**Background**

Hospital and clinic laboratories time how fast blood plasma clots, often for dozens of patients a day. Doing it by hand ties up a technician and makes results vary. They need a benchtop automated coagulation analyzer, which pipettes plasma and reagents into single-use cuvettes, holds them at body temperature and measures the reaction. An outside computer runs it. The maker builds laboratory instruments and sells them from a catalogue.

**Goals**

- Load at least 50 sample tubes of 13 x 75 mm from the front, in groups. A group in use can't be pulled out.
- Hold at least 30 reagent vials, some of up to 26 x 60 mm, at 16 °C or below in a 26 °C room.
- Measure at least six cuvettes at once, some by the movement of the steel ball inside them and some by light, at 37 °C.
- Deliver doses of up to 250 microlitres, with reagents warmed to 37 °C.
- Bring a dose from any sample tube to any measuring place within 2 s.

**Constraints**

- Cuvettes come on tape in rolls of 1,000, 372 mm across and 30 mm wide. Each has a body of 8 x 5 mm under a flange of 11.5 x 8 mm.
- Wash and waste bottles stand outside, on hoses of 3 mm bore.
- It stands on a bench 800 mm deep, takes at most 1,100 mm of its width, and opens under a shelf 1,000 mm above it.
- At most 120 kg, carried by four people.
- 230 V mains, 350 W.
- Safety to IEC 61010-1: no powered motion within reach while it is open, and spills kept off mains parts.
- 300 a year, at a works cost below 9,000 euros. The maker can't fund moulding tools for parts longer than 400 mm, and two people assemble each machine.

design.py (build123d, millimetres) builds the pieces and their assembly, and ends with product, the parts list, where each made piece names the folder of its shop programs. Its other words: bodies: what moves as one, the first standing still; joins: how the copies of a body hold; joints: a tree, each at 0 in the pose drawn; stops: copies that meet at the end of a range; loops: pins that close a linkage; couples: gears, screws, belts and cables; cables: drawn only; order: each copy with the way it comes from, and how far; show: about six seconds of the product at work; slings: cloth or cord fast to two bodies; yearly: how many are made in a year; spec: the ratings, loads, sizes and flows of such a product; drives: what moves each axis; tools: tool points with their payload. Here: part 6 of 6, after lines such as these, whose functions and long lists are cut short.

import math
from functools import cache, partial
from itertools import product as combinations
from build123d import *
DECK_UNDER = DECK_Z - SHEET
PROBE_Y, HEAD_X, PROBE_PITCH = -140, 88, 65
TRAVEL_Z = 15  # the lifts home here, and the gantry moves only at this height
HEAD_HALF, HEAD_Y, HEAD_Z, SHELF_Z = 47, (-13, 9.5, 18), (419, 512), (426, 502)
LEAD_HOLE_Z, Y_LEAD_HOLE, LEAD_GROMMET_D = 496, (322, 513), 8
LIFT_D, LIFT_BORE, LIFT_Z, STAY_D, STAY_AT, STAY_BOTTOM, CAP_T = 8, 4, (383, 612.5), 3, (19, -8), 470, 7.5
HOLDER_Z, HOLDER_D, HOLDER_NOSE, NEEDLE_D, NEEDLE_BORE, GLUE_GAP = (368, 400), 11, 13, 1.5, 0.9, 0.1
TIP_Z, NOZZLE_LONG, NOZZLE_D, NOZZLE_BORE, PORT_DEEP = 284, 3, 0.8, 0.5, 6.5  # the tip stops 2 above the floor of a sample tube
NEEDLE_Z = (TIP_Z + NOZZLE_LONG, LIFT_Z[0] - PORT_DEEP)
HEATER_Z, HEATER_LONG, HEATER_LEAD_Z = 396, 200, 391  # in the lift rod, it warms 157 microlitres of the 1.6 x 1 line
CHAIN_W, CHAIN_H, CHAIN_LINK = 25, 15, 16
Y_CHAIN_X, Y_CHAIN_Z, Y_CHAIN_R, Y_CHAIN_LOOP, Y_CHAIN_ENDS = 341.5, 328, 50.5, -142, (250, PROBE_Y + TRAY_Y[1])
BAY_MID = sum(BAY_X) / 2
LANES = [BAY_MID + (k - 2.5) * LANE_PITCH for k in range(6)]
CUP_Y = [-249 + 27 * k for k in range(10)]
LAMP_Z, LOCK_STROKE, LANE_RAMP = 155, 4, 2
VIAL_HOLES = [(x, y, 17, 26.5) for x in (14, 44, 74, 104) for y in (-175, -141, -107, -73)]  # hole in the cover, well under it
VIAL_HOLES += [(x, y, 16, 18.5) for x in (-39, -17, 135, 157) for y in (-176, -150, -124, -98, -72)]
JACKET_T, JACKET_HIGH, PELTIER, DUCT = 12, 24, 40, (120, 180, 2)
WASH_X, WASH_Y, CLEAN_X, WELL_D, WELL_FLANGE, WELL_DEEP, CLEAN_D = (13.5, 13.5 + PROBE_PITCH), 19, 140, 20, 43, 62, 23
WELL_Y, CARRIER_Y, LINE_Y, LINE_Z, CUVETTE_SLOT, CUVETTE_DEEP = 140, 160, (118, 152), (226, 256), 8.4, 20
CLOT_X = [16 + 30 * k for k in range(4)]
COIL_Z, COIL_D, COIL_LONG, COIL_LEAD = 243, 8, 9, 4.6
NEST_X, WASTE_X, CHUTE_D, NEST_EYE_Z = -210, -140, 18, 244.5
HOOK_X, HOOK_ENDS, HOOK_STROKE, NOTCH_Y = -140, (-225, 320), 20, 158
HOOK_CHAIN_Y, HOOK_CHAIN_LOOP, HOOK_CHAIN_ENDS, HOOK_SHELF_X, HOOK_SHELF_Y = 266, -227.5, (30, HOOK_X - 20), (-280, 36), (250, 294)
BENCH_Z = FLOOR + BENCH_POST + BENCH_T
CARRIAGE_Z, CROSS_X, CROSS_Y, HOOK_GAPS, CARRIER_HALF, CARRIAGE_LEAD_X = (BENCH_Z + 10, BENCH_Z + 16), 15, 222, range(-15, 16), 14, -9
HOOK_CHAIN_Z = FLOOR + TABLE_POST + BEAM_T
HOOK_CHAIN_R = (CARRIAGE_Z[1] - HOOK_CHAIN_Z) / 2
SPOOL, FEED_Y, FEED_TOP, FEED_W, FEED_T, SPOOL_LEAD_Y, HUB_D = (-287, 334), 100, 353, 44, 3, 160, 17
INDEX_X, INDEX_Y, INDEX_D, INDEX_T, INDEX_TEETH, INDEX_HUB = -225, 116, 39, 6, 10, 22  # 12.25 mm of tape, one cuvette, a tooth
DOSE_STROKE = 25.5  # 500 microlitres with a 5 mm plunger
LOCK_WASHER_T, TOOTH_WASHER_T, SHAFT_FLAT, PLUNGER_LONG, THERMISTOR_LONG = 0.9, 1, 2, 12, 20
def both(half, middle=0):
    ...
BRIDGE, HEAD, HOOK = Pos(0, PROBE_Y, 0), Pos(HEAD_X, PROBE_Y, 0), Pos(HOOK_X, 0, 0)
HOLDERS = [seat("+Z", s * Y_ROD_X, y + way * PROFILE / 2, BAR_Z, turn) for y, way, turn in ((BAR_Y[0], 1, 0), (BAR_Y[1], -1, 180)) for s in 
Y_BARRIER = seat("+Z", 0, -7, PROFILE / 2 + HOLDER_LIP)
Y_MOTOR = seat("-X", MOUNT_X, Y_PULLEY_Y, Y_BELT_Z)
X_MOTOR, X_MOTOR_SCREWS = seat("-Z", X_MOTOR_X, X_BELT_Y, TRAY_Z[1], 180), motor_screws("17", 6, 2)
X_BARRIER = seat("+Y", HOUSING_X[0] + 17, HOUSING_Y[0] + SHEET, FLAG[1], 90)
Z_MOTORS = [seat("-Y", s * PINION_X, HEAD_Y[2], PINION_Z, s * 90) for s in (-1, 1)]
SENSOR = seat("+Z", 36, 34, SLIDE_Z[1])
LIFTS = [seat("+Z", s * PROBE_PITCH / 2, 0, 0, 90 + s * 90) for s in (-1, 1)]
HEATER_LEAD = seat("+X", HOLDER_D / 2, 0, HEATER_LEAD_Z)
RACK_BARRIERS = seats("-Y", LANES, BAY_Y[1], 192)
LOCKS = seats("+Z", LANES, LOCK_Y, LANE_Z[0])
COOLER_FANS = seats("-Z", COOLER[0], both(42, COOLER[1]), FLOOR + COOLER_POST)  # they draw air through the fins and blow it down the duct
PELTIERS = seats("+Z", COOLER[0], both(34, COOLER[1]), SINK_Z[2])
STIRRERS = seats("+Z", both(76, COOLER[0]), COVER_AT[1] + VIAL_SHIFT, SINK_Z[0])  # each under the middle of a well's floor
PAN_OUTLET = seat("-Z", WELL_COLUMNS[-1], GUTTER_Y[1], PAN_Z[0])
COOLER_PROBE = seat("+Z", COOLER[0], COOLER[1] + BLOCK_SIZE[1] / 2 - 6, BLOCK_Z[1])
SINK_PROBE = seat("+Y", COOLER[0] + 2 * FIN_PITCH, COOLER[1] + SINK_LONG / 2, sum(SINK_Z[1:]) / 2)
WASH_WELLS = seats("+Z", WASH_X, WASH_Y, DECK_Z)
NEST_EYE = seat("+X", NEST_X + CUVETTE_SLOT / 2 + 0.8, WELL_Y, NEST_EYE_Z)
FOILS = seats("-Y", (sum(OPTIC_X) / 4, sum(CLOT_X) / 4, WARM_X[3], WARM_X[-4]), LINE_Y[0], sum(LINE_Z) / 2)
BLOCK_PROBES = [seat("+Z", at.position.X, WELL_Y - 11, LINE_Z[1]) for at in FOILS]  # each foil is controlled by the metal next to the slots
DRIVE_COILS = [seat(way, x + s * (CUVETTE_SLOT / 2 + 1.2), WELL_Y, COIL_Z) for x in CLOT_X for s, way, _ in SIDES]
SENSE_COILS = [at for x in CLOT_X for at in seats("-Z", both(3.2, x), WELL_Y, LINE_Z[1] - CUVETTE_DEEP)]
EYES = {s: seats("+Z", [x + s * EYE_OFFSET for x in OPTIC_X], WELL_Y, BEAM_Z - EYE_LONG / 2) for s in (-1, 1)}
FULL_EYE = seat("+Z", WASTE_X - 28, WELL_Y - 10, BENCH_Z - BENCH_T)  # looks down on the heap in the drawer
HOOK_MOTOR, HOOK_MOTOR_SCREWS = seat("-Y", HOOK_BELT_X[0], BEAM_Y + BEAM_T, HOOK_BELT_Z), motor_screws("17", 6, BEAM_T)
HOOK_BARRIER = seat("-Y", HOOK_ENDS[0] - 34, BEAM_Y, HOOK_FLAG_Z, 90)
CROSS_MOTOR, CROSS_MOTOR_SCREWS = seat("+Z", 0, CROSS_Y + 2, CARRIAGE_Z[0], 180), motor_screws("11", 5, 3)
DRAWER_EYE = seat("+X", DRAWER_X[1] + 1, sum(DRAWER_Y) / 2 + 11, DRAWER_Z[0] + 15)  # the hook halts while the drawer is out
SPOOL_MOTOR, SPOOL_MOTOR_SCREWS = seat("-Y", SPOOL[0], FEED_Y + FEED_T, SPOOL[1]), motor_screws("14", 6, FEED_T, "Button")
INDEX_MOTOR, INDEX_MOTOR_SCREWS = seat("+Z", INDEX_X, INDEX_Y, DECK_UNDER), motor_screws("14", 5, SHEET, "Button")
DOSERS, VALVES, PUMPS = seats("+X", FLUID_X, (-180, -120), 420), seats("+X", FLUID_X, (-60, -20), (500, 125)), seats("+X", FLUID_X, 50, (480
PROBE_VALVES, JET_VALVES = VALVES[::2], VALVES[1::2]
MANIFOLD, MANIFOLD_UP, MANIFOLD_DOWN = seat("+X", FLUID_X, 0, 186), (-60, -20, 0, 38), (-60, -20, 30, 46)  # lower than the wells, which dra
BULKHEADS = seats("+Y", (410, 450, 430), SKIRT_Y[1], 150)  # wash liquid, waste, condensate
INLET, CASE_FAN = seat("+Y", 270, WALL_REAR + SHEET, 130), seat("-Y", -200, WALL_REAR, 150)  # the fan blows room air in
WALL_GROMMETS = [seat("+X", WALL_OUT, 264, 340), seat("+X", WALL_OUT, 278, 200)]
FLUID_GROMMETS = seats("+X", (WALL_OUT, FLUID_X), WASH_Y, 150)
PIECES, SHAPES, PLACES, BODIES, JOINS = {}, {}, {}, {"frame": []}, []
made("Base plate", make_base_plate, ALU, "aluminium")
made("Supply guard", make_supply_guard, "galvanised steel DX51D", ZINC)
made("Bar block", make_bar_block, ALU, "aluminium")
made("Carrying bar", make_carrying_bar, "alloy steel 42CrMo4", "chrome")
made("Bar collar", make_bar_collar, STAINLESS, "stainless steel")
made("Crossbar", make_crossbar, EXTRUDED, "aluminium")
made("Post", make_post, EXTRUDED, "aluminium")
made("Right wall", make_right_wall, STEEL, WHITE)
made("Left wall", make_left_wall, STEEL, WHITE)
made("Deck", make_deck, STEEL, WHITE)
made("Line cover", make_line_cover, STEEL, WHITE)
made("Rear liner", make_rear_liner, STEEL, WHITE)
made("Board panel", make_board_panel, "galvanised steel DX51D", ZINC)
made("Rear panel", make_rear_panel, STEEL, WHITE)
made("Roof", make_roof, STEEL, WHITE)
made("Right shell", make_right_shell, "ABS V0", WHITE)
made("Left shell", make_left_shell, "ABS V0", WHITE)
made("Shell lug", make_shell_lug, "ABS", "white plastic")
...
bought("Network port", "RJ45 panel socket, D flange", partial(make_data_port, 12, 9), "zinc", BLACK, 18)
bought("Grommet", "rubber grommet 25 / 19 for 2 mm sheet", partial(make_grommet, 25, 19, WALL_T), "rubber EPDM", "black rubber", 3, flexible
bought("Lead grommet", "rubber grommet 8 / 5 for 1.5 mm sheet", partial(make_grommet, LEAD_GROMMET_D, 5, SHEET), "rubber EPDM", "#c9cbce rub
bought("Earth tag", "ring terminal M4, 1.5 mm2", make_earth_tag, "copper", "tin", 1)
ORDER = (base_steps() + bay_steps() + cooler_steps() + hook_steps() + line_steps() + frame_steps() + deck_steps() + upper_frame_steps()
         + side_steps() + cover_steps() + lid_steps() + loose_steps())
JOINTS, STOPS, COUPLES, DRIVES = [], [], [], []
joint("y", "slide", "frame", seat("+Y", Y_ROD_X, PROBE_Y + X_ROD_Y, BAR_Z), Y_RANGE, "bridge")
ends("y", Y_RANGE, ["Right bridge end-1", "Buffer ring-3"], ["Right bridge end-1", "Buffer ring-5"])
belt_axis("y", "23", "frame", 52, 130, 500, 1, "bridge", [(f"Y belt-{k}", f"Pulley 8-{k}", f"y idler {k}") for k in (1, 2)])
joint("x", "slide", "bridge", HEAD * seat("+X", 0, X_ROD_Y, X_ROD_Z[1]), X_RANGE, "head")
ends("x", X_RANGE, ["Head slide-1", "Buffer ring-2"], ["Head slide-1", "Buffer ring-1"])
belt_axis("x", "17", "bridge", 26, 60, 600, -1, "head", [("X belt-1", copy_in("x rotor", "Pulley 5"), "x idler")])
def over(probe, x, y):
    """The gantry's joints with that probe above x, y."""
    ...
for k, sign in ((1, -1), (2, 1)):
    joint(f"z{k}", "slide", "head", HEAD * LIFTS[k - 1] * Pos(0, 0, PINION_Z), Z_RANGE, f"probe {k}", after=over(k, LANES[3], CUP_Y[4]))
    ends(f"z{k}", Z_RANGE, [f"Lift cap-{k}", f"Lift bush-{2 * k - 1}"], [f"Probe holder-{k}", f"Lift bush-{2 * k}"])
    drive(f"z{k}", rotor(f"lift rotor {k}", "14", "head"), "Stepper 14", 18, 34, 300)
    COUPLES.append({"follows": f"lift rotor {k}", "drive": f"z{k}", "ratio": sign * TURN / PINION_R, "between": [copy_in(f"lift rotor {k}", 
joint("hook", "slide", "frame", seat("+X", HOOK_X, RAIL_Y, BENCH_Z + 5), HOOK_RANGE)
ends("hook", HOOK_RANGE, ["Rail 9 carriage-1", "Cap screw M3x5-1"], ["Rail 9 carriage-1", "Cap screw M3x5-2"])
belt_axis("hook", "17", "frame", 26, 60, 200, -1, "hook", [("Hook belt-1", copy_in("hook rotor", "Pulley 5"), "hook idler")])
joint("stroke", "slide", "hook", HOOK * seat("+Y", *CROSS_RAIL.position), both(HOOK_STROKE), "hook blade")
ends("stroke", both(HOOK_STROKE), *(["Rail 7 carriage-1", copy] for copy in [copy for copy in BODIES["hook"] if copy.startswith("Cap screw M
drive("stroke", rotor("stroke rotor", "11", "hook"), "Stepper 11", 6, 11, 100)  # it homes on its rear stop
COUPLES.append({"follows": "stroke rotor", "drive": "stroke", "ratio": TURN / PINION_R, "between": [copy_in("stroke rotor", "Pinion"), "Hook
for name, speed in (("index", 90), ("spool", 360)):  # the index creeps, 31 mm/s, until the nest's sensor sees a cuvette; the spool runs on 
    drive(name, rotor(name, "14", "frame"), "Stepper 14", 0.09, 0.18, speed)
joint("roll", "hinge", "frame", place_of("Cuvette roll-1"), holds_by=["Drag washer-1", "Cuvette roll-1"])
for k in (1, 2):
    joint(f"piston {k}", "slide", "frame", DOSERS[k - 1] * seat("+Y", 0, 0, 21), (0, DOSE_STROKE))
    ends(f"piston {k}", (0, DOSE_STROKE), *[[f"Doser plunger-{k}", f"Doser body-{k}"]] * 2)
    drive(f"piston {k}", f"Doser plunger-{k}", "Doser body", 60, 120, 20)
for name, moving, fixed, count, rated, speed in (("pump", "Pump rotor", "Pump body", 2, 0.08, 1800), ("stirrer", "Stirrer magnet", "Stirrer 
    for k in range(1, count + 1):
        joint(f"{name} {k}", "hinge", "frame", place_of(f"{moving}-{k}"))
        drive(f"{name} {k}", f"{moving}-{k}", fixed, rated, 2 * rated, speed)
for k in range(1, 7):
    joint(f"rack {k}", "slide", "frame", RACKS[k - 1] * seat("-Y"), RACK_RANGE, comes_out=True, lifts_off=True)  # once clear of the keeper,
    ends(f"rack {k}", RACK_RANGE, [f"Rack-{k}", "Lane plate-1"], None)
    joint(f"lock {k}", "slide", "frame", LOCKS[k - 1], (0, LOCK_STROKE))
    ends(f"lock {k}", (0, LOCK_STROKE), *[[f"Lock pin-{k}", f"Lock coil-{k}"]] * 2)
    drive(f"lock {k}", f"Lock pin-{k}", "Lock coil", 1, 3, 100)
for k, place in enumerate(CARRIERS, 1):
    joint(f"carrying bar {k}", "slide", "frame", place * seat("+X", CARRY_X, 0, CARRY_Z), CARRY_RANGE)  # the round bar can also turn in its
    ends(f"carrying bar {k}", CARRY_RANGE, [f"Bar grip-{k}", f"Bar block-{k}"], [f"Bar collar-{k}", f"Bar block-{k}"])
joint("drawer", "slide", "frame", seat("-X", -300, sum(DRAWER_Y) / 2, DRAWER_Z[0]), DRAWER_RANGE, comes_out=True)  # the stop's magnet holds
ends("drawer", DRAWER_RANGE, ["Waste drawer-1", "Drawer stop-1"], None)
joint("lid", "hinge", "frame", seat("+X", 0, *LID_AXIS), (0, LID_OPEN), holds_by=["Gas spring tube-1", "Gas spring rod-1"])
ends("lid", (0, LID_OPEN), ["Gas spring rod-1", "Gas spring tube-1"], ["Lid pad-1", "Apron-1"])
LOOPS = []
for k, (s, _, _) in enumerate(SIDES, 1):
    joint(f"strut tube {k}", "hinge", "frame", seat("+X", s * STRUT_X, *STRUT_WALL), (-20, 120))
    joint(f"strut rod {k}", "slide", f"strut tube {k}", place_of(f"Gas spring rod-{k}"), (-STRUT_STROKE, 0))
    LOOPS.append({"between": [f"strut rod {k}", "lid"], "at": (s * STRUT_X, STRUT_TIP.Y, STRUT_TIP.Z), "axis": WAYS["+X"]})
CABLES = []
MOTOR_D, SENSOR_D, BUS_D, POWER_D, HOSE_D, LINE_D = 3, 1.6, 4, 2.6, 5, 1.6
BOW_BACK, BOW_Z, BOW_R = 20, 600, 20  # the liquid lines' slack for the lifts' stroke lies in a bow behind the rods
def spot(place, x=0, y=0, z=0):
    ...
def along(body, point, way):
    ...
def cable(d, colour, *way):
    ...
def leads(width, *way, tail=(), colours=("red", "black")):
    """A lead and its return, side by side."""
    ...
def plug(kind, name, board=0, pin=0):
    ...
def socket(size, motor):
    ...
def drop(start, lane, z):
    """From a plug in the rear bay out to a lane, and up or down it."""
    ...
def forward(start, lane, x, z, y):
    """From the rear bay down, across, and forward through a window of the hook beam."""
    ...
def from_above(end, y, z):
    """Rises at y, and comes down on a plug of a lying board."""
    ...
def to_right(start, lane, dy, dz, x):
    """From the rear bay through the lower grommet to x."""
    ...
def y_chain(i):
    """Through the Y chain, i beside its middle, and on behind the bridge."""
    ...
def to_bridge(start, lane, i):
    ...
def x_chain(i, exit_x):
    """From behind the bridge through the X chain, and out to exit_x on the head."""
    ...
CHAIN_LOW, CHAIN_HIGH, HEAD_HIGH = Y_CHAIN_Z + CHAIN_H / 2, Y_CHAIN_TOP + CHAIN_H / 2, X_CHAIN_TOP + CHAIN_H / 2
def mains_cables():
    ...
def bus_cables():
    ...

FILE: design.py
def axis_cables():
    motor, home = (lambda k, board=0, name=name, pin=pin: plug("drive", f"{name} {k}", board, pin) for name, pin in (("motor", 0), ("home", -1)))
    end = socket("23", Y_MOTOR)
    cable(3.5, "black", *to_right(motor(1), 320, 1.5, 5, end[0]), end[:2] + (230,), end)
    x, y, z = spot(HOLDERS[2] * Y_BARRIER, 4.5, -3.2, 6)
    leads(SENSOR_D, *drop(home(1), 320, 455), (Y_LEAD_HOLE[0], 320, 470), (Y_LEAD_HOLE[0], 320, z), (Y_LEAD_HOLE[0], 269, z), (x, 269, z), (x, y, z))
    x, y, z = socket("17", BRIDGE * X_MOTOR)
    cable(MOTOR_D, "red", *to_bridge(motor(2), 316, -8), (298, -47, CHAIN_HIGH), (298, -118, 428), (x, -118, z), (x, y, z))
    x, y, z = spot(BRIDGE * X_BARRIER, -4.5, 3.2, 6)
    leads(SENSOR_D, *to_bridge(home(2), 319, -5.5), (303, -44.3, CHAIN_HIGH), (303, y, 430), (303, y, z), (x, y, z))
    left, right = (socket("14", HEAD * place) for place in Z_MOTORS)
    beside, (_, back, z) = HEAD_X + HEAD_HALF + 2.5, right
    way, y = x_chain(-3, beside)
    cable(MOTOR_D, "black", *to_bridge(motor(3), 322, -3), *way, (beside, y, 497), (beside, back - 4, 472), (right[0] + 9, back - 4, 421), (left[0] - 9, back - 4, 421), (left[0] - 9, back, z), left)
    way, y = x_chain(0, beside)
    cable(MOTOR_D, "black", *to_bridge(motor(4), 325, 0), *way, (beside, y, 491), (beside, back, 470), (right[0] + 11.5, back, z), right)
    for k, (doser, (number, board)) in enumerate(zip(DOSERS, ((5, 0), (1, 1)))):
        for d, start, w, dy in ((MOTOR_D, motor(number, board), 21, -2), (SENSOR_D, home(number, board), 30, 1.5)):
            end, dz = spot(doser, 0, -68, w), 1.6 - 3.4 * k
            cable(d, "black", *to_right(start, 316, dy, dz, end[0]), (end[0], end[1], 200 + dz), end)
    x, y, z = socket("11", HOOK * CROSS_MOTOR)
    loop, low, high, entry, down = HOOK_CHAIN_LOOP - HOOK_CHAIN_R, HOOK_CHAIN_Z + CHAIN_H / 2, CARRIAGE_Z[1] + CHAIN_H / 2, HOOK_CHAIN_ENDS[0] + 18, HOOK_X + CARRIAGE_LEAD_X
    cable(MOTOR_D, "grey", *drop(motor(2, 1), 316, low), (entry, 298, low), (entry, HOOK_CHAIN_Y, low), (loop, HOOK_CHAIN_Y, low, HOOK_CHAIN_R), "hook", (loop, HOOK_CHAIN_Y, high, HOOK_CHAIN_R),
          (down, HOOK_CHAIN_Y, high), (down, HOOK_CHAIN_Y, z), (x, y + 9, z), (x, y, z))
    x, y, z = spot(DRAWER_EYE, z=15)
    leads(SENSOR_D, *forward(home(2, 1), 319, -62, 104, y), (x + 12, y, z), (x, y, z))
    end = socket("17", HOOK_MOTOR)
    cable(MOTOR_D, "black", *drop(motor(3, 1), 316, 90), (motor(3, 1)[0], 296, 90), (end[0], 296, 90), (end[0], end[1], 90), end)
    x, y, z = spot(HOOK_BARRIER, -12.5, 0, 2)
    leads(SENSOR_D, *drop(home(3, 1), 316, 130), (home(3, 1)[0], 296, 130), (-200, 296, 130), (-200, y - 2, 130), (x, y - 1, 130), (x, y - 1, z))
    x, y, z = socket("14", INDEX_MOTOR)
    cable(MOTOR_D, "black", *drop(motor(4, 1), 316, z), (motor(4, 1)[0], 294, z), (-318, 294, z), (-318, y - 14, z), (x, y - 14, z), (x, y, z))
    x, y, z = spot(NEST_EYE, z=15)
    leads(SENSOR_D, *drop(home(4, 1), 316, z), (home(4, 1)[0], 294, z), (-323, 294, z), (-323, 74, z), (x + 12, 74, z), (x + 12, y, z), (x, y, z))
    x, y, z = spot(FULL_EYE, z=15)
    leads(SENSOR_D, *drop(home(5, 1), 316, z + 12), (home(5, 1)[0], 294, z + 12), (-328, 294, z + 12), (-328, 70, z + 12), (x, 70, z + 12), (x, y, z + 12), (x, y, z))
    x, y, z = socket("14", SPOOL_MOTOR)
    cable(MOTOR_D, "black", *drop(motor(5, 1), 316, 248), (motor(5, 1)[0], 294, 248), (-333, 294, 248), (-333, SPOOL_LEAD_Y, 248), (x, SPOOL_LEAD_Y, 248), (x, SPOOL_LEAD_Y, z - 1.5), (x, y, z - 1.5))


def load_cables():
    load = lambda k, board, sensor=False: plug("switch", f"load {k}", board, 0 if k < 5 else 2.5 if sensor else -2.5)

    def to_cooler(k, d, x, *last):
        start, high, z, y = load(k, 0, sensor=k > 7), 204 + 3.2 * k, 98 + 3.2 * k, last[0][1] if k in (3, 4) else -4
        leads(d, *drop(start, 322, high), (start[0], 299, high), (x, 299, high), (x, 299, z), (x, y, z), (x, y, last[0][2]), *last)

    near, far = spot(PELTIERS[1], -10, PELTIER / 2, 2), spot(PELTIERS[0], PELTIER / 2, 12, 2)
    to_cooler(1, 3.2, near[0], near)
    to_cooler(2, 3.2, far[0] + 20, (far[0] + 20, far[1], far[2]), far)
    for k, fan in enumerate(COOLER_FANS):
        end = spot(fan, 40, 0, 12)
        to_cooler(3 + k, SENSOR_D, end[0] + 10 - 3 * k, end)
    x, y, z = spot(CASE_FAN, 0, 40, 12)
    leads(SENSOR_D, *drop(load(5, 0), y, z + 40), (x, y, z + 15), (x, y, z))
    for k, (stirrer, x) in enumerate(zip(STIRRERS, (STIRRERS[0].position.X, 115)), 6):
        end = spot(stirrer, 0, 10, 13)
        to_cooler(k, SENSOR_D, x, *([(end[0], -24, end[2])] if x > 0 else []), end)
    x, y, z = COOLER_PROBE.position
    to_cooler(8, SENSOR_D, x, (x, y, DECK_UNDER - 1), (x, y, z))
    end = spot(SINK_PROBE, z=THERMISTOR_LONG / 2)
    to_cooler(9, SENSOR_D, end[0], end)
    for k, pump in enumerate(PUMPS):
        x, y, z = spot(pump, 14, 0, -33)
        leads(3, *to_right(load(1 + k, 1), 330, -5.5, 1.5 - 3 * k, x), (x, y + 20 + 4 * k, 201.5 - 3 * k), (x, y + 20 + 4 * k, z), (x, y, z))
    for k, (valve, number, dy, dz) in enumerate(zip(PROBE_VALVES + JET_VALVES, (3, 4, 9, 10), (-2, 1.5, -3, 5.5), (-5.5, -5.5, 5.5, 2))):
        x, y, z = spot(valve, z=48)
        leads(2, *to_right(load(number, 1), 330, dy, dz, x + 10 + 3 * k), (x + 10 + 3 * k, y, WALL_GROMMETS[1].position.Z + dz), (x + 10 + 3 * k, y, z), (x, y, z))
    for k, (foil, u, window) in enumerate(zip(FOILS, (15, 26, 30, -10), (-57, 87, 222, 284)), 5):
        x, y, z = spot(foil, u, 9, 1.5)
        leads(2, *forward(load(k, 1), 334, window, 112 + 2.5 * k, 160), (x, 46, 112 + 2.5 * k), (x, 46, z), (x, y, z))
        x, y, z = BLOCK_PROBES[k - 5].position
        leads(SENSOR_D, *forward(load(k, 1, sensor=True), 331, window - 4, 112 + 2.5 * k, 160), (x, 50, 112 + 2.5 * k), (x, 50, z + 5.5), (x, y, z + 5.5), (x, y, z))


def line_cables():
    under, gap = BENCH_Z + 5, LINE_Y[0] - 3.3
    for k, coil in enumerate(sorted(DRIVE_COILS, key=lambda at: at.position.X), 1):
        x, y, z = spot(coil, z=COIL_LONG / 2)
        end, y = plug("clot", f"coil {k}"), y - COIL_LEAD
        leads(1, (x, y, z), (x, y, under), (x, gap, under), (x, gap, 243), (end[0], end[1], 243), end)
    for k, coil in enumerate(SENSE_COILS):
        x, y, z = spot(coil, z=6)
        end = plug("clot", f"sense {k // 2 + 1}", pin=2 * (k % 2) - 1)
        leads(1, (x, y, z), (x, y, under), (x, 59, under), *from_above(end, 59, 240))
    for k, (lamp, eye) in enumerate(zip(EYES[-1], EYES[1]), 1):
        (x, y, z), end = spot(lamp), plug("optic", f"lamp {k}", pin=-2)
        leads(1.2, (x, y, z), (x, y, under), (x, gap, under), (x, gap, 243), (end[0], end[1], 243), end)
        (x, y, z), end = spot(eye), plug("optic", f"eye {k}")
        leads(1.2, (x, y, z), (x, y, under), (x, gap, under), (end[0], gap - 2, under), (end[0], 59, under), *from_above(end, 59, 240))
    for k, lane in enumerate(LANES, 1):
        inner = BAY_MID + 0.6 * (lane - BAY_MID)
        (x, y, z), end = plug("lamp", f"lock {k}"), spot(LOCKS[k - 1], 0, -8, -22)
        leads(SENSOR_D, (x, y, z), (x, y + 10, z), (inner - 2, y + 26, z), (inner - 2, end[1] - 18, z), (lane, end[1] - 8, z), end)
        (x, y, z), end = plug("lamp", f"rack {k}", pin=1), spot(RACK_BARRIERS[k - 1])
        leads(SENSOR_D, (x, y, z), (x, y + 10, z), (inner + 2, y + 26, z - 10), (inner + 2, -20, z - 10), (lane, end[1] + 9, z - 10), (lane, end[1] + 9, end[2]), end)


def head_cables():
    x, y, z = spot(HEAD * SENSOR, 4, 9, 12)
    end, beside = plug("level", "pressure", pin=-1), HEAD_X + 2.7
    leads(1.2, "head", (x, y, z), (x, -79, z), (x, -79, LEAD_HOLE_Z), (beside, -79, LEAD_HOLE_Z), (beside, -145, LEAD_HOLE_Z), (end[0], -145, end[2]), end)
    for k, side in ((1, -1), (2, 1)):
        start, mouth, heater = plug("level", f"probe {k}", pin=-3), HEAD * Pos(2 * side, -2, HEAD_Z[0] - 2), HEAD * LIFTS[k - 1] * HEATER_LEAD
        cord = mouth * Pos(7 * side, -4, -9) * Rot(0, 180 - 25 * side, 0) * Rot(0, 0, 90 - 90 * side) * Helix(4.5, 27, 6, lefthand=side < 0)
        turns = [along("head" if n < 12 else f"probe {k}", cord @ (n / 24), cord % (n / 24)) for n in range(1, 21)]
        leads(1.6, "head", start, (start[0], -146, start[2]), (start[0], -146, 440), spot(mouth, z=15), spot(mouth), tail=turns + [along(f"probe {k}", spot(heater), (side, 0, 0))], colours=("#55565a", "#8b8c90"))
        lift, body, r = HEAD * LIFTS[k - 1], f"probe {k}", HOLDER_D / 2 + 1
        leads(0.8, body, spot(heater), spot(lift, 1.4, 0, HEATER_LEAD_Z) + (1.2,), spot(lift, 1.4, 0, HEATER_Z))
        cable(0.5, "#8b8c90", body, spot(heater, z=0.5), spot(lift, r, 0, HOLDER_Z[0] + HOLDER_NOSE), spot(lift, 2.5, 0, HOLDER_Z[0] - 1), spot(lift, NEEDLE_D / 2, 0, HOLDER_Z[0] - 1))


def tubes():
    port = lambda y, up: spot(MANIFOLD, y, up * 18, 14)
    hose = lambda *way: cable(HOSE_D, "#dcdfe0", *way)
    wash, waste, condensate = (spot(union, z=-16) for union in BULKHEADS)
    (intake, pressure), (outlet, suction) = ([spot(pump, u, -32, 14) for u in (12, -12)] for pump in PUMPS)
    turn = lambda end, z: (end[0], end[1], z)
    hose(wash, (wash[0], 100, wash[2]), (wash[0], 100, 425), turn(intake, 425), intake)
    hose(pressure, turn(pressure, 425), turn(port(MANIFOLD_UP[2], 1), 425), port(MANIFOLD_UP[2], 1))
    hose(port(MANIFOLD_UP[3], 1), suction)
    hose(outlet, turn(outlet, 170), (waste[0], 130, waste[2]), waste)
    _, y, z = FLUID_GROMMETS[0].position
    for k, (well, valve) in enumerate(zip(WASH_WELLS, JET_VALVES)):
        jet, drain, lane = spot(well, WELL_D / 2 + 10, 0, -25), spot(well, z=-WELL_DEEP - 10), y + 8 * k - 4
        hose(port(MANIFOLD_DOWN[k], -1), spot(valve, 0, 19, 10))
        for start, low, x, high, way in ((spot(valve, 0, -19, 10), 88, 464, z + 4, [(jet[0] + 19, lane, z + 4), (jet[0] + 19, jet[1], jet[2]), jet]),
                                         (port(MANIFOLD_DOWN[2 + k], -1), 110, 456, z - 2, [(drain[0], lane, z - 2), drain])):
            hose(start, turn(start, low), (x, lane, low), (x, lane, high), *way)
    start, low = spot(PAN_OUTLET, z=10), z - 6.7
    hose(start, turn(start, low), (start[0] + 50, start[1], low), (start[0] + 120, y, low), (condensate[0], y, low), (condensate[0], 200, low), (condensate[0], 280, condensate[2]), condensate)
    for k, (valve, doser, lift, i) in enumerate(zip(PROBE_VALVES, DOSERS, LIFTS, (5.5, 7.2))):
        top, side, out, high = spot(valve, 0, 19, 10), spot(doser, 0, 42, 45), spot(doser, 0, 85, 21), 545 + 8 * k
        hose(port(MANIFOLD_UP[k], 1), turn(port(MANIFOLD_UP[k], 1), 400), turn(spot(valve, 0, -19, 10), 450), spot(valve, 0, -19, 10))
        cable(3, "#dcdfe0", top, turn(top, high), (470, side[1], high), (470, side[1], side[2]), side)
        (_, y, z), needle = WALL_GROMMETS[0].position, spot(HEAD * lift, z=NEEDLE_Z[1])
        way, back = x_chain(i, 120)
        crest, low, down, through = 585 - 4 * k, z - 3 - 2 * k, 200 - 4 * k, y + 2 - 4 * k
        feed = [out, turn(out, crest), (out[0], down, crest), (out[0], down, low), (out[0], through, low), (Y_CHAIN_X + i, through, low), *y_chain(i), *way]
        into_rod = [f"probe {k + 1}", (needle[0], needle[1] + 13, LIFT_Z[1] + 7), turn(needle, LIFT_Z[1] + 7), needle]
        if k:
            cable(LINE_D, "#c9ced2", *feed, (120, back + BOW_BACK, BOW_Z, BOW_R), *into_rod)
        else:
            left, (x, y, z) = (spot(HEAD * SENSOR, u, 0, 8.5) for u in both(22))
            cable(LINE_D, "#c9ced2", *feed, (134, back, z), (x + 8, back, z), (x + 8, y, z), (x, y, z))
            cable(LINE_D, "#c9ced2", "head", left, (needle[0] + 10, y, z, BOW_R), (needle[0], y + BOW_BACK, BOW_Z, BOW_R), *into_rod)


for wiring in (mains_cables, bus_cables, axis_cables, load_cables, line_cables, head_cables, tubes):
    wiring()


FULL, REACH_IN, UP = DOSE_STROKE, WELL_Y - NOTCH_Y, TRAVEL_Z
IN_TUBE, IN_CUVETTE, IN_VIAL, IN_WELL = (z - TIP_Z for z in (195, 250, 216, 233))
SHOW = [({"z1": UP, "z2": UP, **{f"lock {k}": LOCK_STROKE for k in range(1, 7)}}, 0.15),
        ({**over(1, LANES[2], CUP_Y[2]), "piston 1": FULL, "piston 2": FULL, "hook": NEST_X - HOOK_X, "index": -360 / INDEX_TEETH, "spool": 90}, 0.8),
        ({"z1": IN_TUBE, "stroke": REACH_IN}, 0.35), ({"piston 1": FULL - 5, "stroke": 3}, 0.25), ({"z1": UP}, 0.35),  # plasma is drawn, while the hook fetches a cuvette
        ({**over(1, CLOT_X[1], WELL_Y), "hook": CLOT_X[2] - HOOK_X}, 0.9), ({"z1": IN_CUVETTE, "stroke": REACH_IN}, 0.2), ({"piston 1": FULL}, 0.25), ({"z1": UP, "stroke": 0}, 0.2),
        (over(2, *VIAL_HOLES[9][:2]), 0.55), ({"z2": IN_VIAL}, 0.3), ({"piston 2": FULL - 5}, 0.25), ({"z2": UP}, 0.3),  # the starter reagent
        ({**over(2, CLOT_X[1], WELL_Y), "piston 2": FULL - 9}, 0.55), ({"z2": IN_CUVETTE}, 0.2), ({"piston 2": FULL}, 0.45), ({"z2": UP}, 0.2),
        (over(1, WASH_X[0], WASH_Y), 0.3), ({"z1": IN_WELL, "z2": IN_WELL, "pump 1": 360, "pump 2": 720}, 0.4), ({"z1": UP, "z2": UP}, 0.25)]


def copies(name):
    return [place * SHAPES[name]() for place in PLACES[name]]


if __name__ == "__main__":
    assembly = Compound(children=[
        *copies("Base plate"),  # Base plate
        *copies("Table post"),  # Table post
        *copies("Cooler post"),  # Cooler post
        *copies("Bench post"),  # Bench post
        *copies("Button screw M5x20"),  # Button screw M5x20
        *copies("Post"),  # Post
        *copies("Button screw M8x25"),  # Button screw M8x25
        *copies("Bar block"),  # Bar block
        *copies("Carrying bar"),  # Carrying bar
        *copies("Bar grip"),  # Bar grip
        *copies("Bar collar"),  # Bar collar
        *copies("Button screw M6x25"),  # Button screw M6x25
        *copies("Drag plunger"),  # Drag plunger
        *copies("Cap screw M5x20"),  # Cap screw M5x20
        *copies("Levelling foot"),  # Levelling foot
        *copies("Nut M10"),  # Nut M10
        *copies("Foot washer"),  # Foot washer
        *copies("Lock washer"),  # Lock washer
        *copies("Supply 24 V"),  # Supply 24 V
        *copies("Button screw M4x14"),  # Button screw M4x14
        *copies("Supply 12 V"),  # Supply 12 V
        *copies("Button screw M3x12"),  # Button screw M3x12
        *copies("Hook beam"),  # Hook beam
        *copies("Stepper 17"),  # Stepper 17
        *copies("Stepper 17 shaft"),  # Stepper 17 shaft
        *copies("Cap screw M3x6"),  # Cap screw M3x6
        *copies("Pulley 5"),  # Pulley 5
        *copies("Set screw M3x5"),  # Set screw M3x5
        *copies("Idler spacer"),  # Idler spacer
        *copies("Idler race"),  # Idler race
        *copies("Idler wheel"),  # Idler wheel
        *copies("Idler washer"),  # Idler washer
        *copies("Cap screw M5x30"),  # Cap screw M5x30
        *copies("Nut M5"),  # Nut M5
        *copies("Light barrier"),  # Light barrier
        *copies("Button screw M3x8"),  # Button screw M3x8
        *copies("Nut M3"),  # Nut M3
        *copies("Cap screw M5x10"),  # Cap screw M5x10
        *copies("Supply guard"),  # Supply guard
        *copies("Cap screw M4x10"),  # Cap screw M4x10
        *copies("Tooth washer"),  # Tooth washer
        *copies("Earth tag"),  # Earth tag
        *copies("Cap screw M4x12"),  # Cap screw M4x12
        *copies("Drawer runner"),  # Drawer runner

        *copies("Drawer stop"),  # Drawer stop
        *copies("Drawer magnet"),  # Drawer magnet
        *copies("Cuvette sensor"),  # Cuvette sensor
        *copies("Button screw M4x20"),  # Button screw M4x20
        *copies("Lane plate"),  # Lane plate
        *copies("Lock coil"),  # Lock coil
        *copies("Lock pin"),  # Lock pin
        *copies("Bay side"),  # Bay side
        *copies("Button screw M3x10"),  # Button screw M3x10
        *copies("Bay back"),  # Bay back
        *copies("Wire bush"),  # Wire bush
        *copies("Rack keeper"),  # Rack keeper
        *copies("Lane switch"),  # Lane switch
        *copies("Cap screw M2x10"),  # Cap screw M2x10
        *copies("Lamp board"),  # Lamp board
        *copies("Cap screw M5x16"),  # Cap screw M5x16
        *copies("Cooler duct"),  # Cooler duct
        *copies("Grommet"),  # Grommet
        *copies("Cooler plate"),  # Cooler plate
        *copies("Heat sink"),  # Heat sink
        *copies("Cap screw M4x30"),  # Cap screw M4x30
        *copies("Thermistor"),  # Thermistor
        *copies("Fan frame"),  # Fan frame
        *copies("Fan rotor"),  # Fan rotor
        *copies("Stirrer motor"),  # Stirrer motor
        *copies("Stirrer magnet"),  # Stirrer magnet
        *copies("Thermoelectric cooler"),  # Thermoelectric cooler
        *copies("Drain pan"),  # Drain pan
        *copies("Jet fitting"),  # Jet fitting
        *copies("Cooler mat"),  # Cooler mat
        *copies("Reagent block"),  # Reagent block
        *copies("Cap screw M4x65"),  # Cap screw M4x65
        *copies("Standoff 20"),  # Standoff 20
        *copies("Cooler jacket"),  # Cooler jacket
        *copies("Button screw M5x12"),  # Button screw M5x12
        *copies("Hook belt"),  # Hook belt
        *copies("Hook shelf"),  # Hook shelf
        *copies("Clinch nut M3"),  # Clinch nut M3
        *copies("Rail 9"),  # Rail 9
        *copies("Rail 9 carriage"),  # Rail 9 carriage
        *copies("Hook carriage"),  # Hook carriage
        *copies("Stepper 11"),  # Stepper 11
        *copies("Stepper 11 shaft"),  # Stepper 11 shaft
        *copies("Pinion"),  # Pinion
        *copies("Cap screw M2.5x5"),  # Cap screw M2.5x5
        *copies("Line bench"),  # Line bench
        *copies("Drawer switch"),  # Drawer switch
        *copies("Block dowel"),  # Block dowel
        *copies("Cap screw M3x8"),  # Cap screw M3x8
        *copies("Cap screw M3x5"),  # Cap screw M3x5
        *copies("Rail 7"),  # Rail 7
        *copies("Rail 7 carriage"),  # Rail 7 carriage
        *copies("Cap screw M2x6"),  # Cap screw M2x6
        *copies("Belt anvil"),  # Belt anvil
        *copies("Flag pin"),  # Flag pin
        *copies("Cuvette carrier"),  # Cuvette carrier
        *copies("Cap screw M3x30"),  # Cap screw M3x30
        *copies("Hook rack"),  # Hook rack
        *copies("Cuvette hook"),  # Cuvette hook
        *copies("Cap screw M2x20"),  # Cap screw M2x20
        *copies("Cap screw M5x12"),  # Cap screw M5x12
        *copies("Belt jaw"),  # Belt jaw
        *copies("Cap screw M3x10"),  # Cap screw M3x10
        *copies("Hook chain"),  # Hook chain
        *copies("Button screw M3x6"),  # Button screw M3x6
        *copies("Waste chute"),  # Waste chute
        *copies("Cap screw M3x40"),  # Cap screw M3x40
        *copies("Feed nest"),  # Feed nest
        *copies("Block pad"),  # Block pad
        *copies("Clot block"),  # Clot block
        *copies("Drive coil"),  # Drive coil
        *copies("Sense coil"),  # Sense coil
        *copies("Optic block"),  # Optic block
        *copies("Photometer lamp"),  # Photometer lamp
        *copies("Photosensor"),  # Photosensor
        *copies("Incubator"),  # Incubator
        *copies("Heating foil"),  # Heating foil
        *copies("Cap screw M3x45"),  # Cap screw M3x45
        *copies("Standoff 10"),  # Standoff 10
        *copies("Clot board"),  # Clot board
        *copies("Optic board"),  # Optic board
        *copies("Cuvette"),  # Cuvette
        *copies("Slot nut"),  # Slot nut
        *copies("Right wall"),  # Right wall
        *copies("Clinch nut M4"),  # Clinch nut M4
        *copies("Left wall"),  # Left wall
        *copies("Deck"),  # Deck
        *copies("Lead grommet"),  # Lead grommet
        *copies("Wash well"),  # Wash well
        *copies("Feed track"),  # Feed track
        *copies("Drop funnel"),  # Drop funnel
        *copies("Cap screw M3x12"),  # Cap screw M3x12
        *copies("Stepper 14"),  # Stepper 14
        *copies("Stepper 14 shaft"),  # Stepper 14 shaft
        *copies("Button screw M3x5"),  # Button screw M3x5
        *copies("Index wheel"),  # Index wheel
        *copies("Set screw M3x6"),  # Set screw M3x6
        *copies("Hood peg"),  # Hood peg
        *copies("Feed bracket"),  # Feed bracket
        *copies("Tape spool"),  # Tape spool
        *copies("Spool flange"),  # Spool flange
        *copies("Tape guide"),  # Tape guide
        *copies("Button screw M4x10"),  # Button screw M4x10
        *copies("Roll spindle"),  # Roll spindle
        *copies("Button screw M4x8"),  # Button screw M4x8
        *copies("Rear liner"),  # Rear liner
        *copies("Board panel"),  # Board panel
        *copies("Clinch standoff"),  # Clinch standoff
        *copies("Drive board"),  # Drive board
        *copies("Switch board"),  # Switch board
        *copies("Main board"),  # Main board
        *copies("Chain shelf"),  # Chain shelf
        *copies("Countersunk screw M3x6"),  # Countersunk screw M3x6
        *copies("Idler plate"),  # Idler plate
        *copies("Bearing plate"),  # Bearing plate
        *copies("Bearing outer ring"),  # Bearing outer ring
        *copies("Bearing inner ring"),  # Bearing inner ring
        *copies("Pulley shim"),  # Pulley shim
        *copies("Pulley 8"),  # Pulley 8
        *copies("Cross shaft"),  # Cross shaft
        *copies("Crossbar"),  # Crossbar
        *copies("Cap screw M8x50"),  # Cap screw M8x50
        *copies("Cap screw M8x20"),  # Cap screw M8x20
        *copies("Head body"),  # Head body
        *copies("Drag pad"),  # Drag pad
        *copies("Pad spring"),  # Pad spring
        *copies("Head slide"),  # Head slide
        *copies("Ball bush"),  # Ball bush
        *copies("Cap screw M4x20"),  # Cap screw M4x20
        *copies("Lift bush"),  # Lift bush
        *copies("Stay bush"),  # Stay bush
        *copies("Board spacer"),  # Board spacer
        *copies("Level board"),  # Level board
        *copies("Lift cap"),  # Lift cap
        *copies("Stay rod"),  # Stay rod
        *copies("Lift rod"),  # Lift rod
        *copies("Probe heater"),  # Probe heater
        *copies("Probe holder"),  # Probe holder
        *copies("Probe needle"),  # Probe needle
        *copies("Probe nozzle"),  # Probe nozzle
        *copies("Line fitting"),  # Line fitting
        *copies("Cap screw M2x3"),  # Cap screw M2x3
        *copies("Head cover"),  # Head cover
        *copies("Head back plate"),  # Head back plate
        *copies("Lead bush"),  # Lead bush
        *copies("Pressure sensor"),  # Pressure sensor
        *copies("X rod"),  # X rod
        *copies("Buffer ring"),  # Buffer ring
        *copies("Buffer sleeve"),  # Buffer sleeve
        *copies("Right bridge end"),  # Right bridge end
        *copies("Long ball bush"),  # Long ball bush
        *copies("Left bridge end"),  # Left bridge end
        *copies("Set screw M4x8"),  # Set screw M4x8
        *copies("Tray spacer"),  # Tray spacer
        *copies("Bridge tray"),  # Bridge tray
        *copies("Cap screw M5x35"),  # Cap screw M5x35
        *copies("Cap screw M5x25"),  # Cap screw M5x25
        *copies("X belt"),  # X belt
        *copies("X chain"),  # X chain
        *copies("Motor housing"),  # Motor housing
        *copies("Barrier stud"),  # Barrier stud
        *copies("Y rod"),  # Y rod
        *copies("Rod holder"),  # Rod holder
        *copies("Set screw M4x12"),  # Set screw M4x12
        *copies("Coupling"),  # Coupling
        *copies("Motor mount"),  # Motor mount
        *copies("Stepper 23"),  # Stepper 23
        *copies("Stepper 23 shaft"),  # Stepper 23 shaft
        *copies("Button screw M4x6"),  # Button screw M4x6
        *copies("Set screw M4x5"),  # Set screw M4x5
        *copies("Y belt"),  # Y belt
        *copies("Y chain"),  # Y chain
        *copies("Hinge block"),  # Hinge block
        *copies("Strut doubler"),  # Strut doubler
        *copies("Cap screw M8x25"),  # Cap screw M8x25
        *copies("Strut boss"),  # Strut boss
        *copies("Button screw M6x12"),  # Button screw M6x12
        *copies("Fluid panel"),  # Fluid panel
        *copies("Doser body"),  # Doser body
        *copies("Doser plunger"),  # Doser plunger
        *copies("Valve"),  # Valve
        *copies("Manifold"),  # Manifold
        *copies("Pump body"),  # Pump body
        *copies("Pump rotor"),  # Pump rotor
        *copies("Drag washer"),  # Drag washer
        *copies("Cuvette roll"),  # Cuvette roll
        *copies("Roll retainer"),  # Roll retainer
        *copies("Roll spring"),  # Roll spring
        *copies("Thumb screw"),  # Thumb screw
        *copies("Right skirt"),  # Right skirt
        *copies("Bulkhead union"),  # Bulkhead union
        *copies("Level socket"),  # Level socket
        *copies("Panel nut"),  # Panel nut
        *copies("Left skirt"),  # Left skirt
        *copies("Right shell"),  # Right shell
        *copies("Hatch frame"),  # Hatch frame
        *copies("Shell lug"),  # Shell lug
        *copies("Hatch magnet"),  # Hatch magnet
        *copies("Hatch"),  # Hatch
        *copies("Left shell"),  # Left shell
        *copies("Hatch switch"),  # Hatch switch
        *copies("Washer M3"),  # Washer M3
        *copies("Button screw M4x12"),  # Button screw M4x12
        *copies("Apron"),  # Apron
        *copies("Apron rib"),  # Apron rib
        *copies("Light pipe"),  # Light pipe
        *copies("Lid switch"),  # Lid switch
        *copies("Card boss"),  # Card boss
        *copies("Card board"),  # Card board
        *copies("Button screw M5x25"),  # Button screw M5x25
        *copies("Rear panel"),  # Rear panel
        *copies("Earth stud"),  # Earth stud
        *copies("Nut M4"),  # Nut M4
        *copies("Mains inlet"),  # Mains inlet
        *copies("USB port"),  # USB port
        *copies("Network port"),  # Network port
        *copies("Button screw M4x35"),  # Button screw M4x35
        *copies("Roof"),  # Roof
        *copies("Lid front bar"),  # Lid front bar
        *copies("Lid rear bar"),  # Lid rear bar
        *copies("Right lid rib"),  # Right lid rib
        *copies("Left lid rib"),  # Left lid rib
        *copies("Countersunk screw M4x25"),  # Countersunk screw M4x25
        *copies("Lid magnet"),  # Lid magnet
        *copies("Lid pane"),  # Lid pane
        *copies("Lid pad"),  # Lid pad
        *copies("Hinge leaf"),  # Hinge leaf
        *copies("Hinge body"),  # Hinge body
        *copies("Countersunk screw M3x10"),  # Countersunk screw M3x10
        *copies("Ball stud"),  # Ball stud
        *copies("Gas spring tube"),  # Gas spring tube
        *copies("Gas spring rod"),  # Gas spring rod
        *copies("Cleaning cup"),  # Cleaning cup
        *copies("Reagent cover"),  # Reagent cover
        *copies("Waste drawer"),  # Waste drawer
        *copies("Index hood"),  # Index hood
        *copies("Line cover"),  # Line cover
        *copies("Rack"),  # Rack
        *copies("Rack grip"),  # Rack grip
        *copies("Tapping screw 2.9x9.5"),  # Tapping screw 2.9x9.5
        *copies("Blue rack grip"),  # Blue rack grip
    ])

product = {
    "name": "Automated coagulation analyzer",
    "yearly": 300,
    "pieces": PIECES,
    "bodies": BODIES,
    "joins": JOINS,
    "joints": JOINTS,
    "stops": STOPS,
    "loops": LOOPS,
    "couples": COUPLES,
    "drives": DRIVES,
    "slings": [["Y chain-1", "frame", "bridge"], ["X chain-1", "bridge", "head"], ["Hook chain-1", "frame", "hook"]],
    "tools": [{"on": f"Probe nozzle-{k + 1}", "at": tuple((HEAD * lift * Pos(0, 0, TIP_Z)).position), "payload_kg": 0.00025} for k, lift in enumerate(LIFTS)],
    "cables": CABLES,
    "order": ORDER,
    "show": [{"move": move, "seconds": seconds} for move, seconds in SHOW],
    "spec": {"grams": 100000, "volts": 230, "watts": 350,
             "hot": {copy: 40 for body in BODIES.values() for copy in body if copy.startswith(("Probe heater", "Heating foil"))},  # plasma and reagents are held at 37 C
             "flows": [{"of": "water", "bar": 1, "in": spot(HEAD * lift, z=NEEDLE_Z[1] - 1), "out": spot(HEAD * lift, z=TIP_Z + 1), "bore": 0.45} for lift in LIFTS]},
}
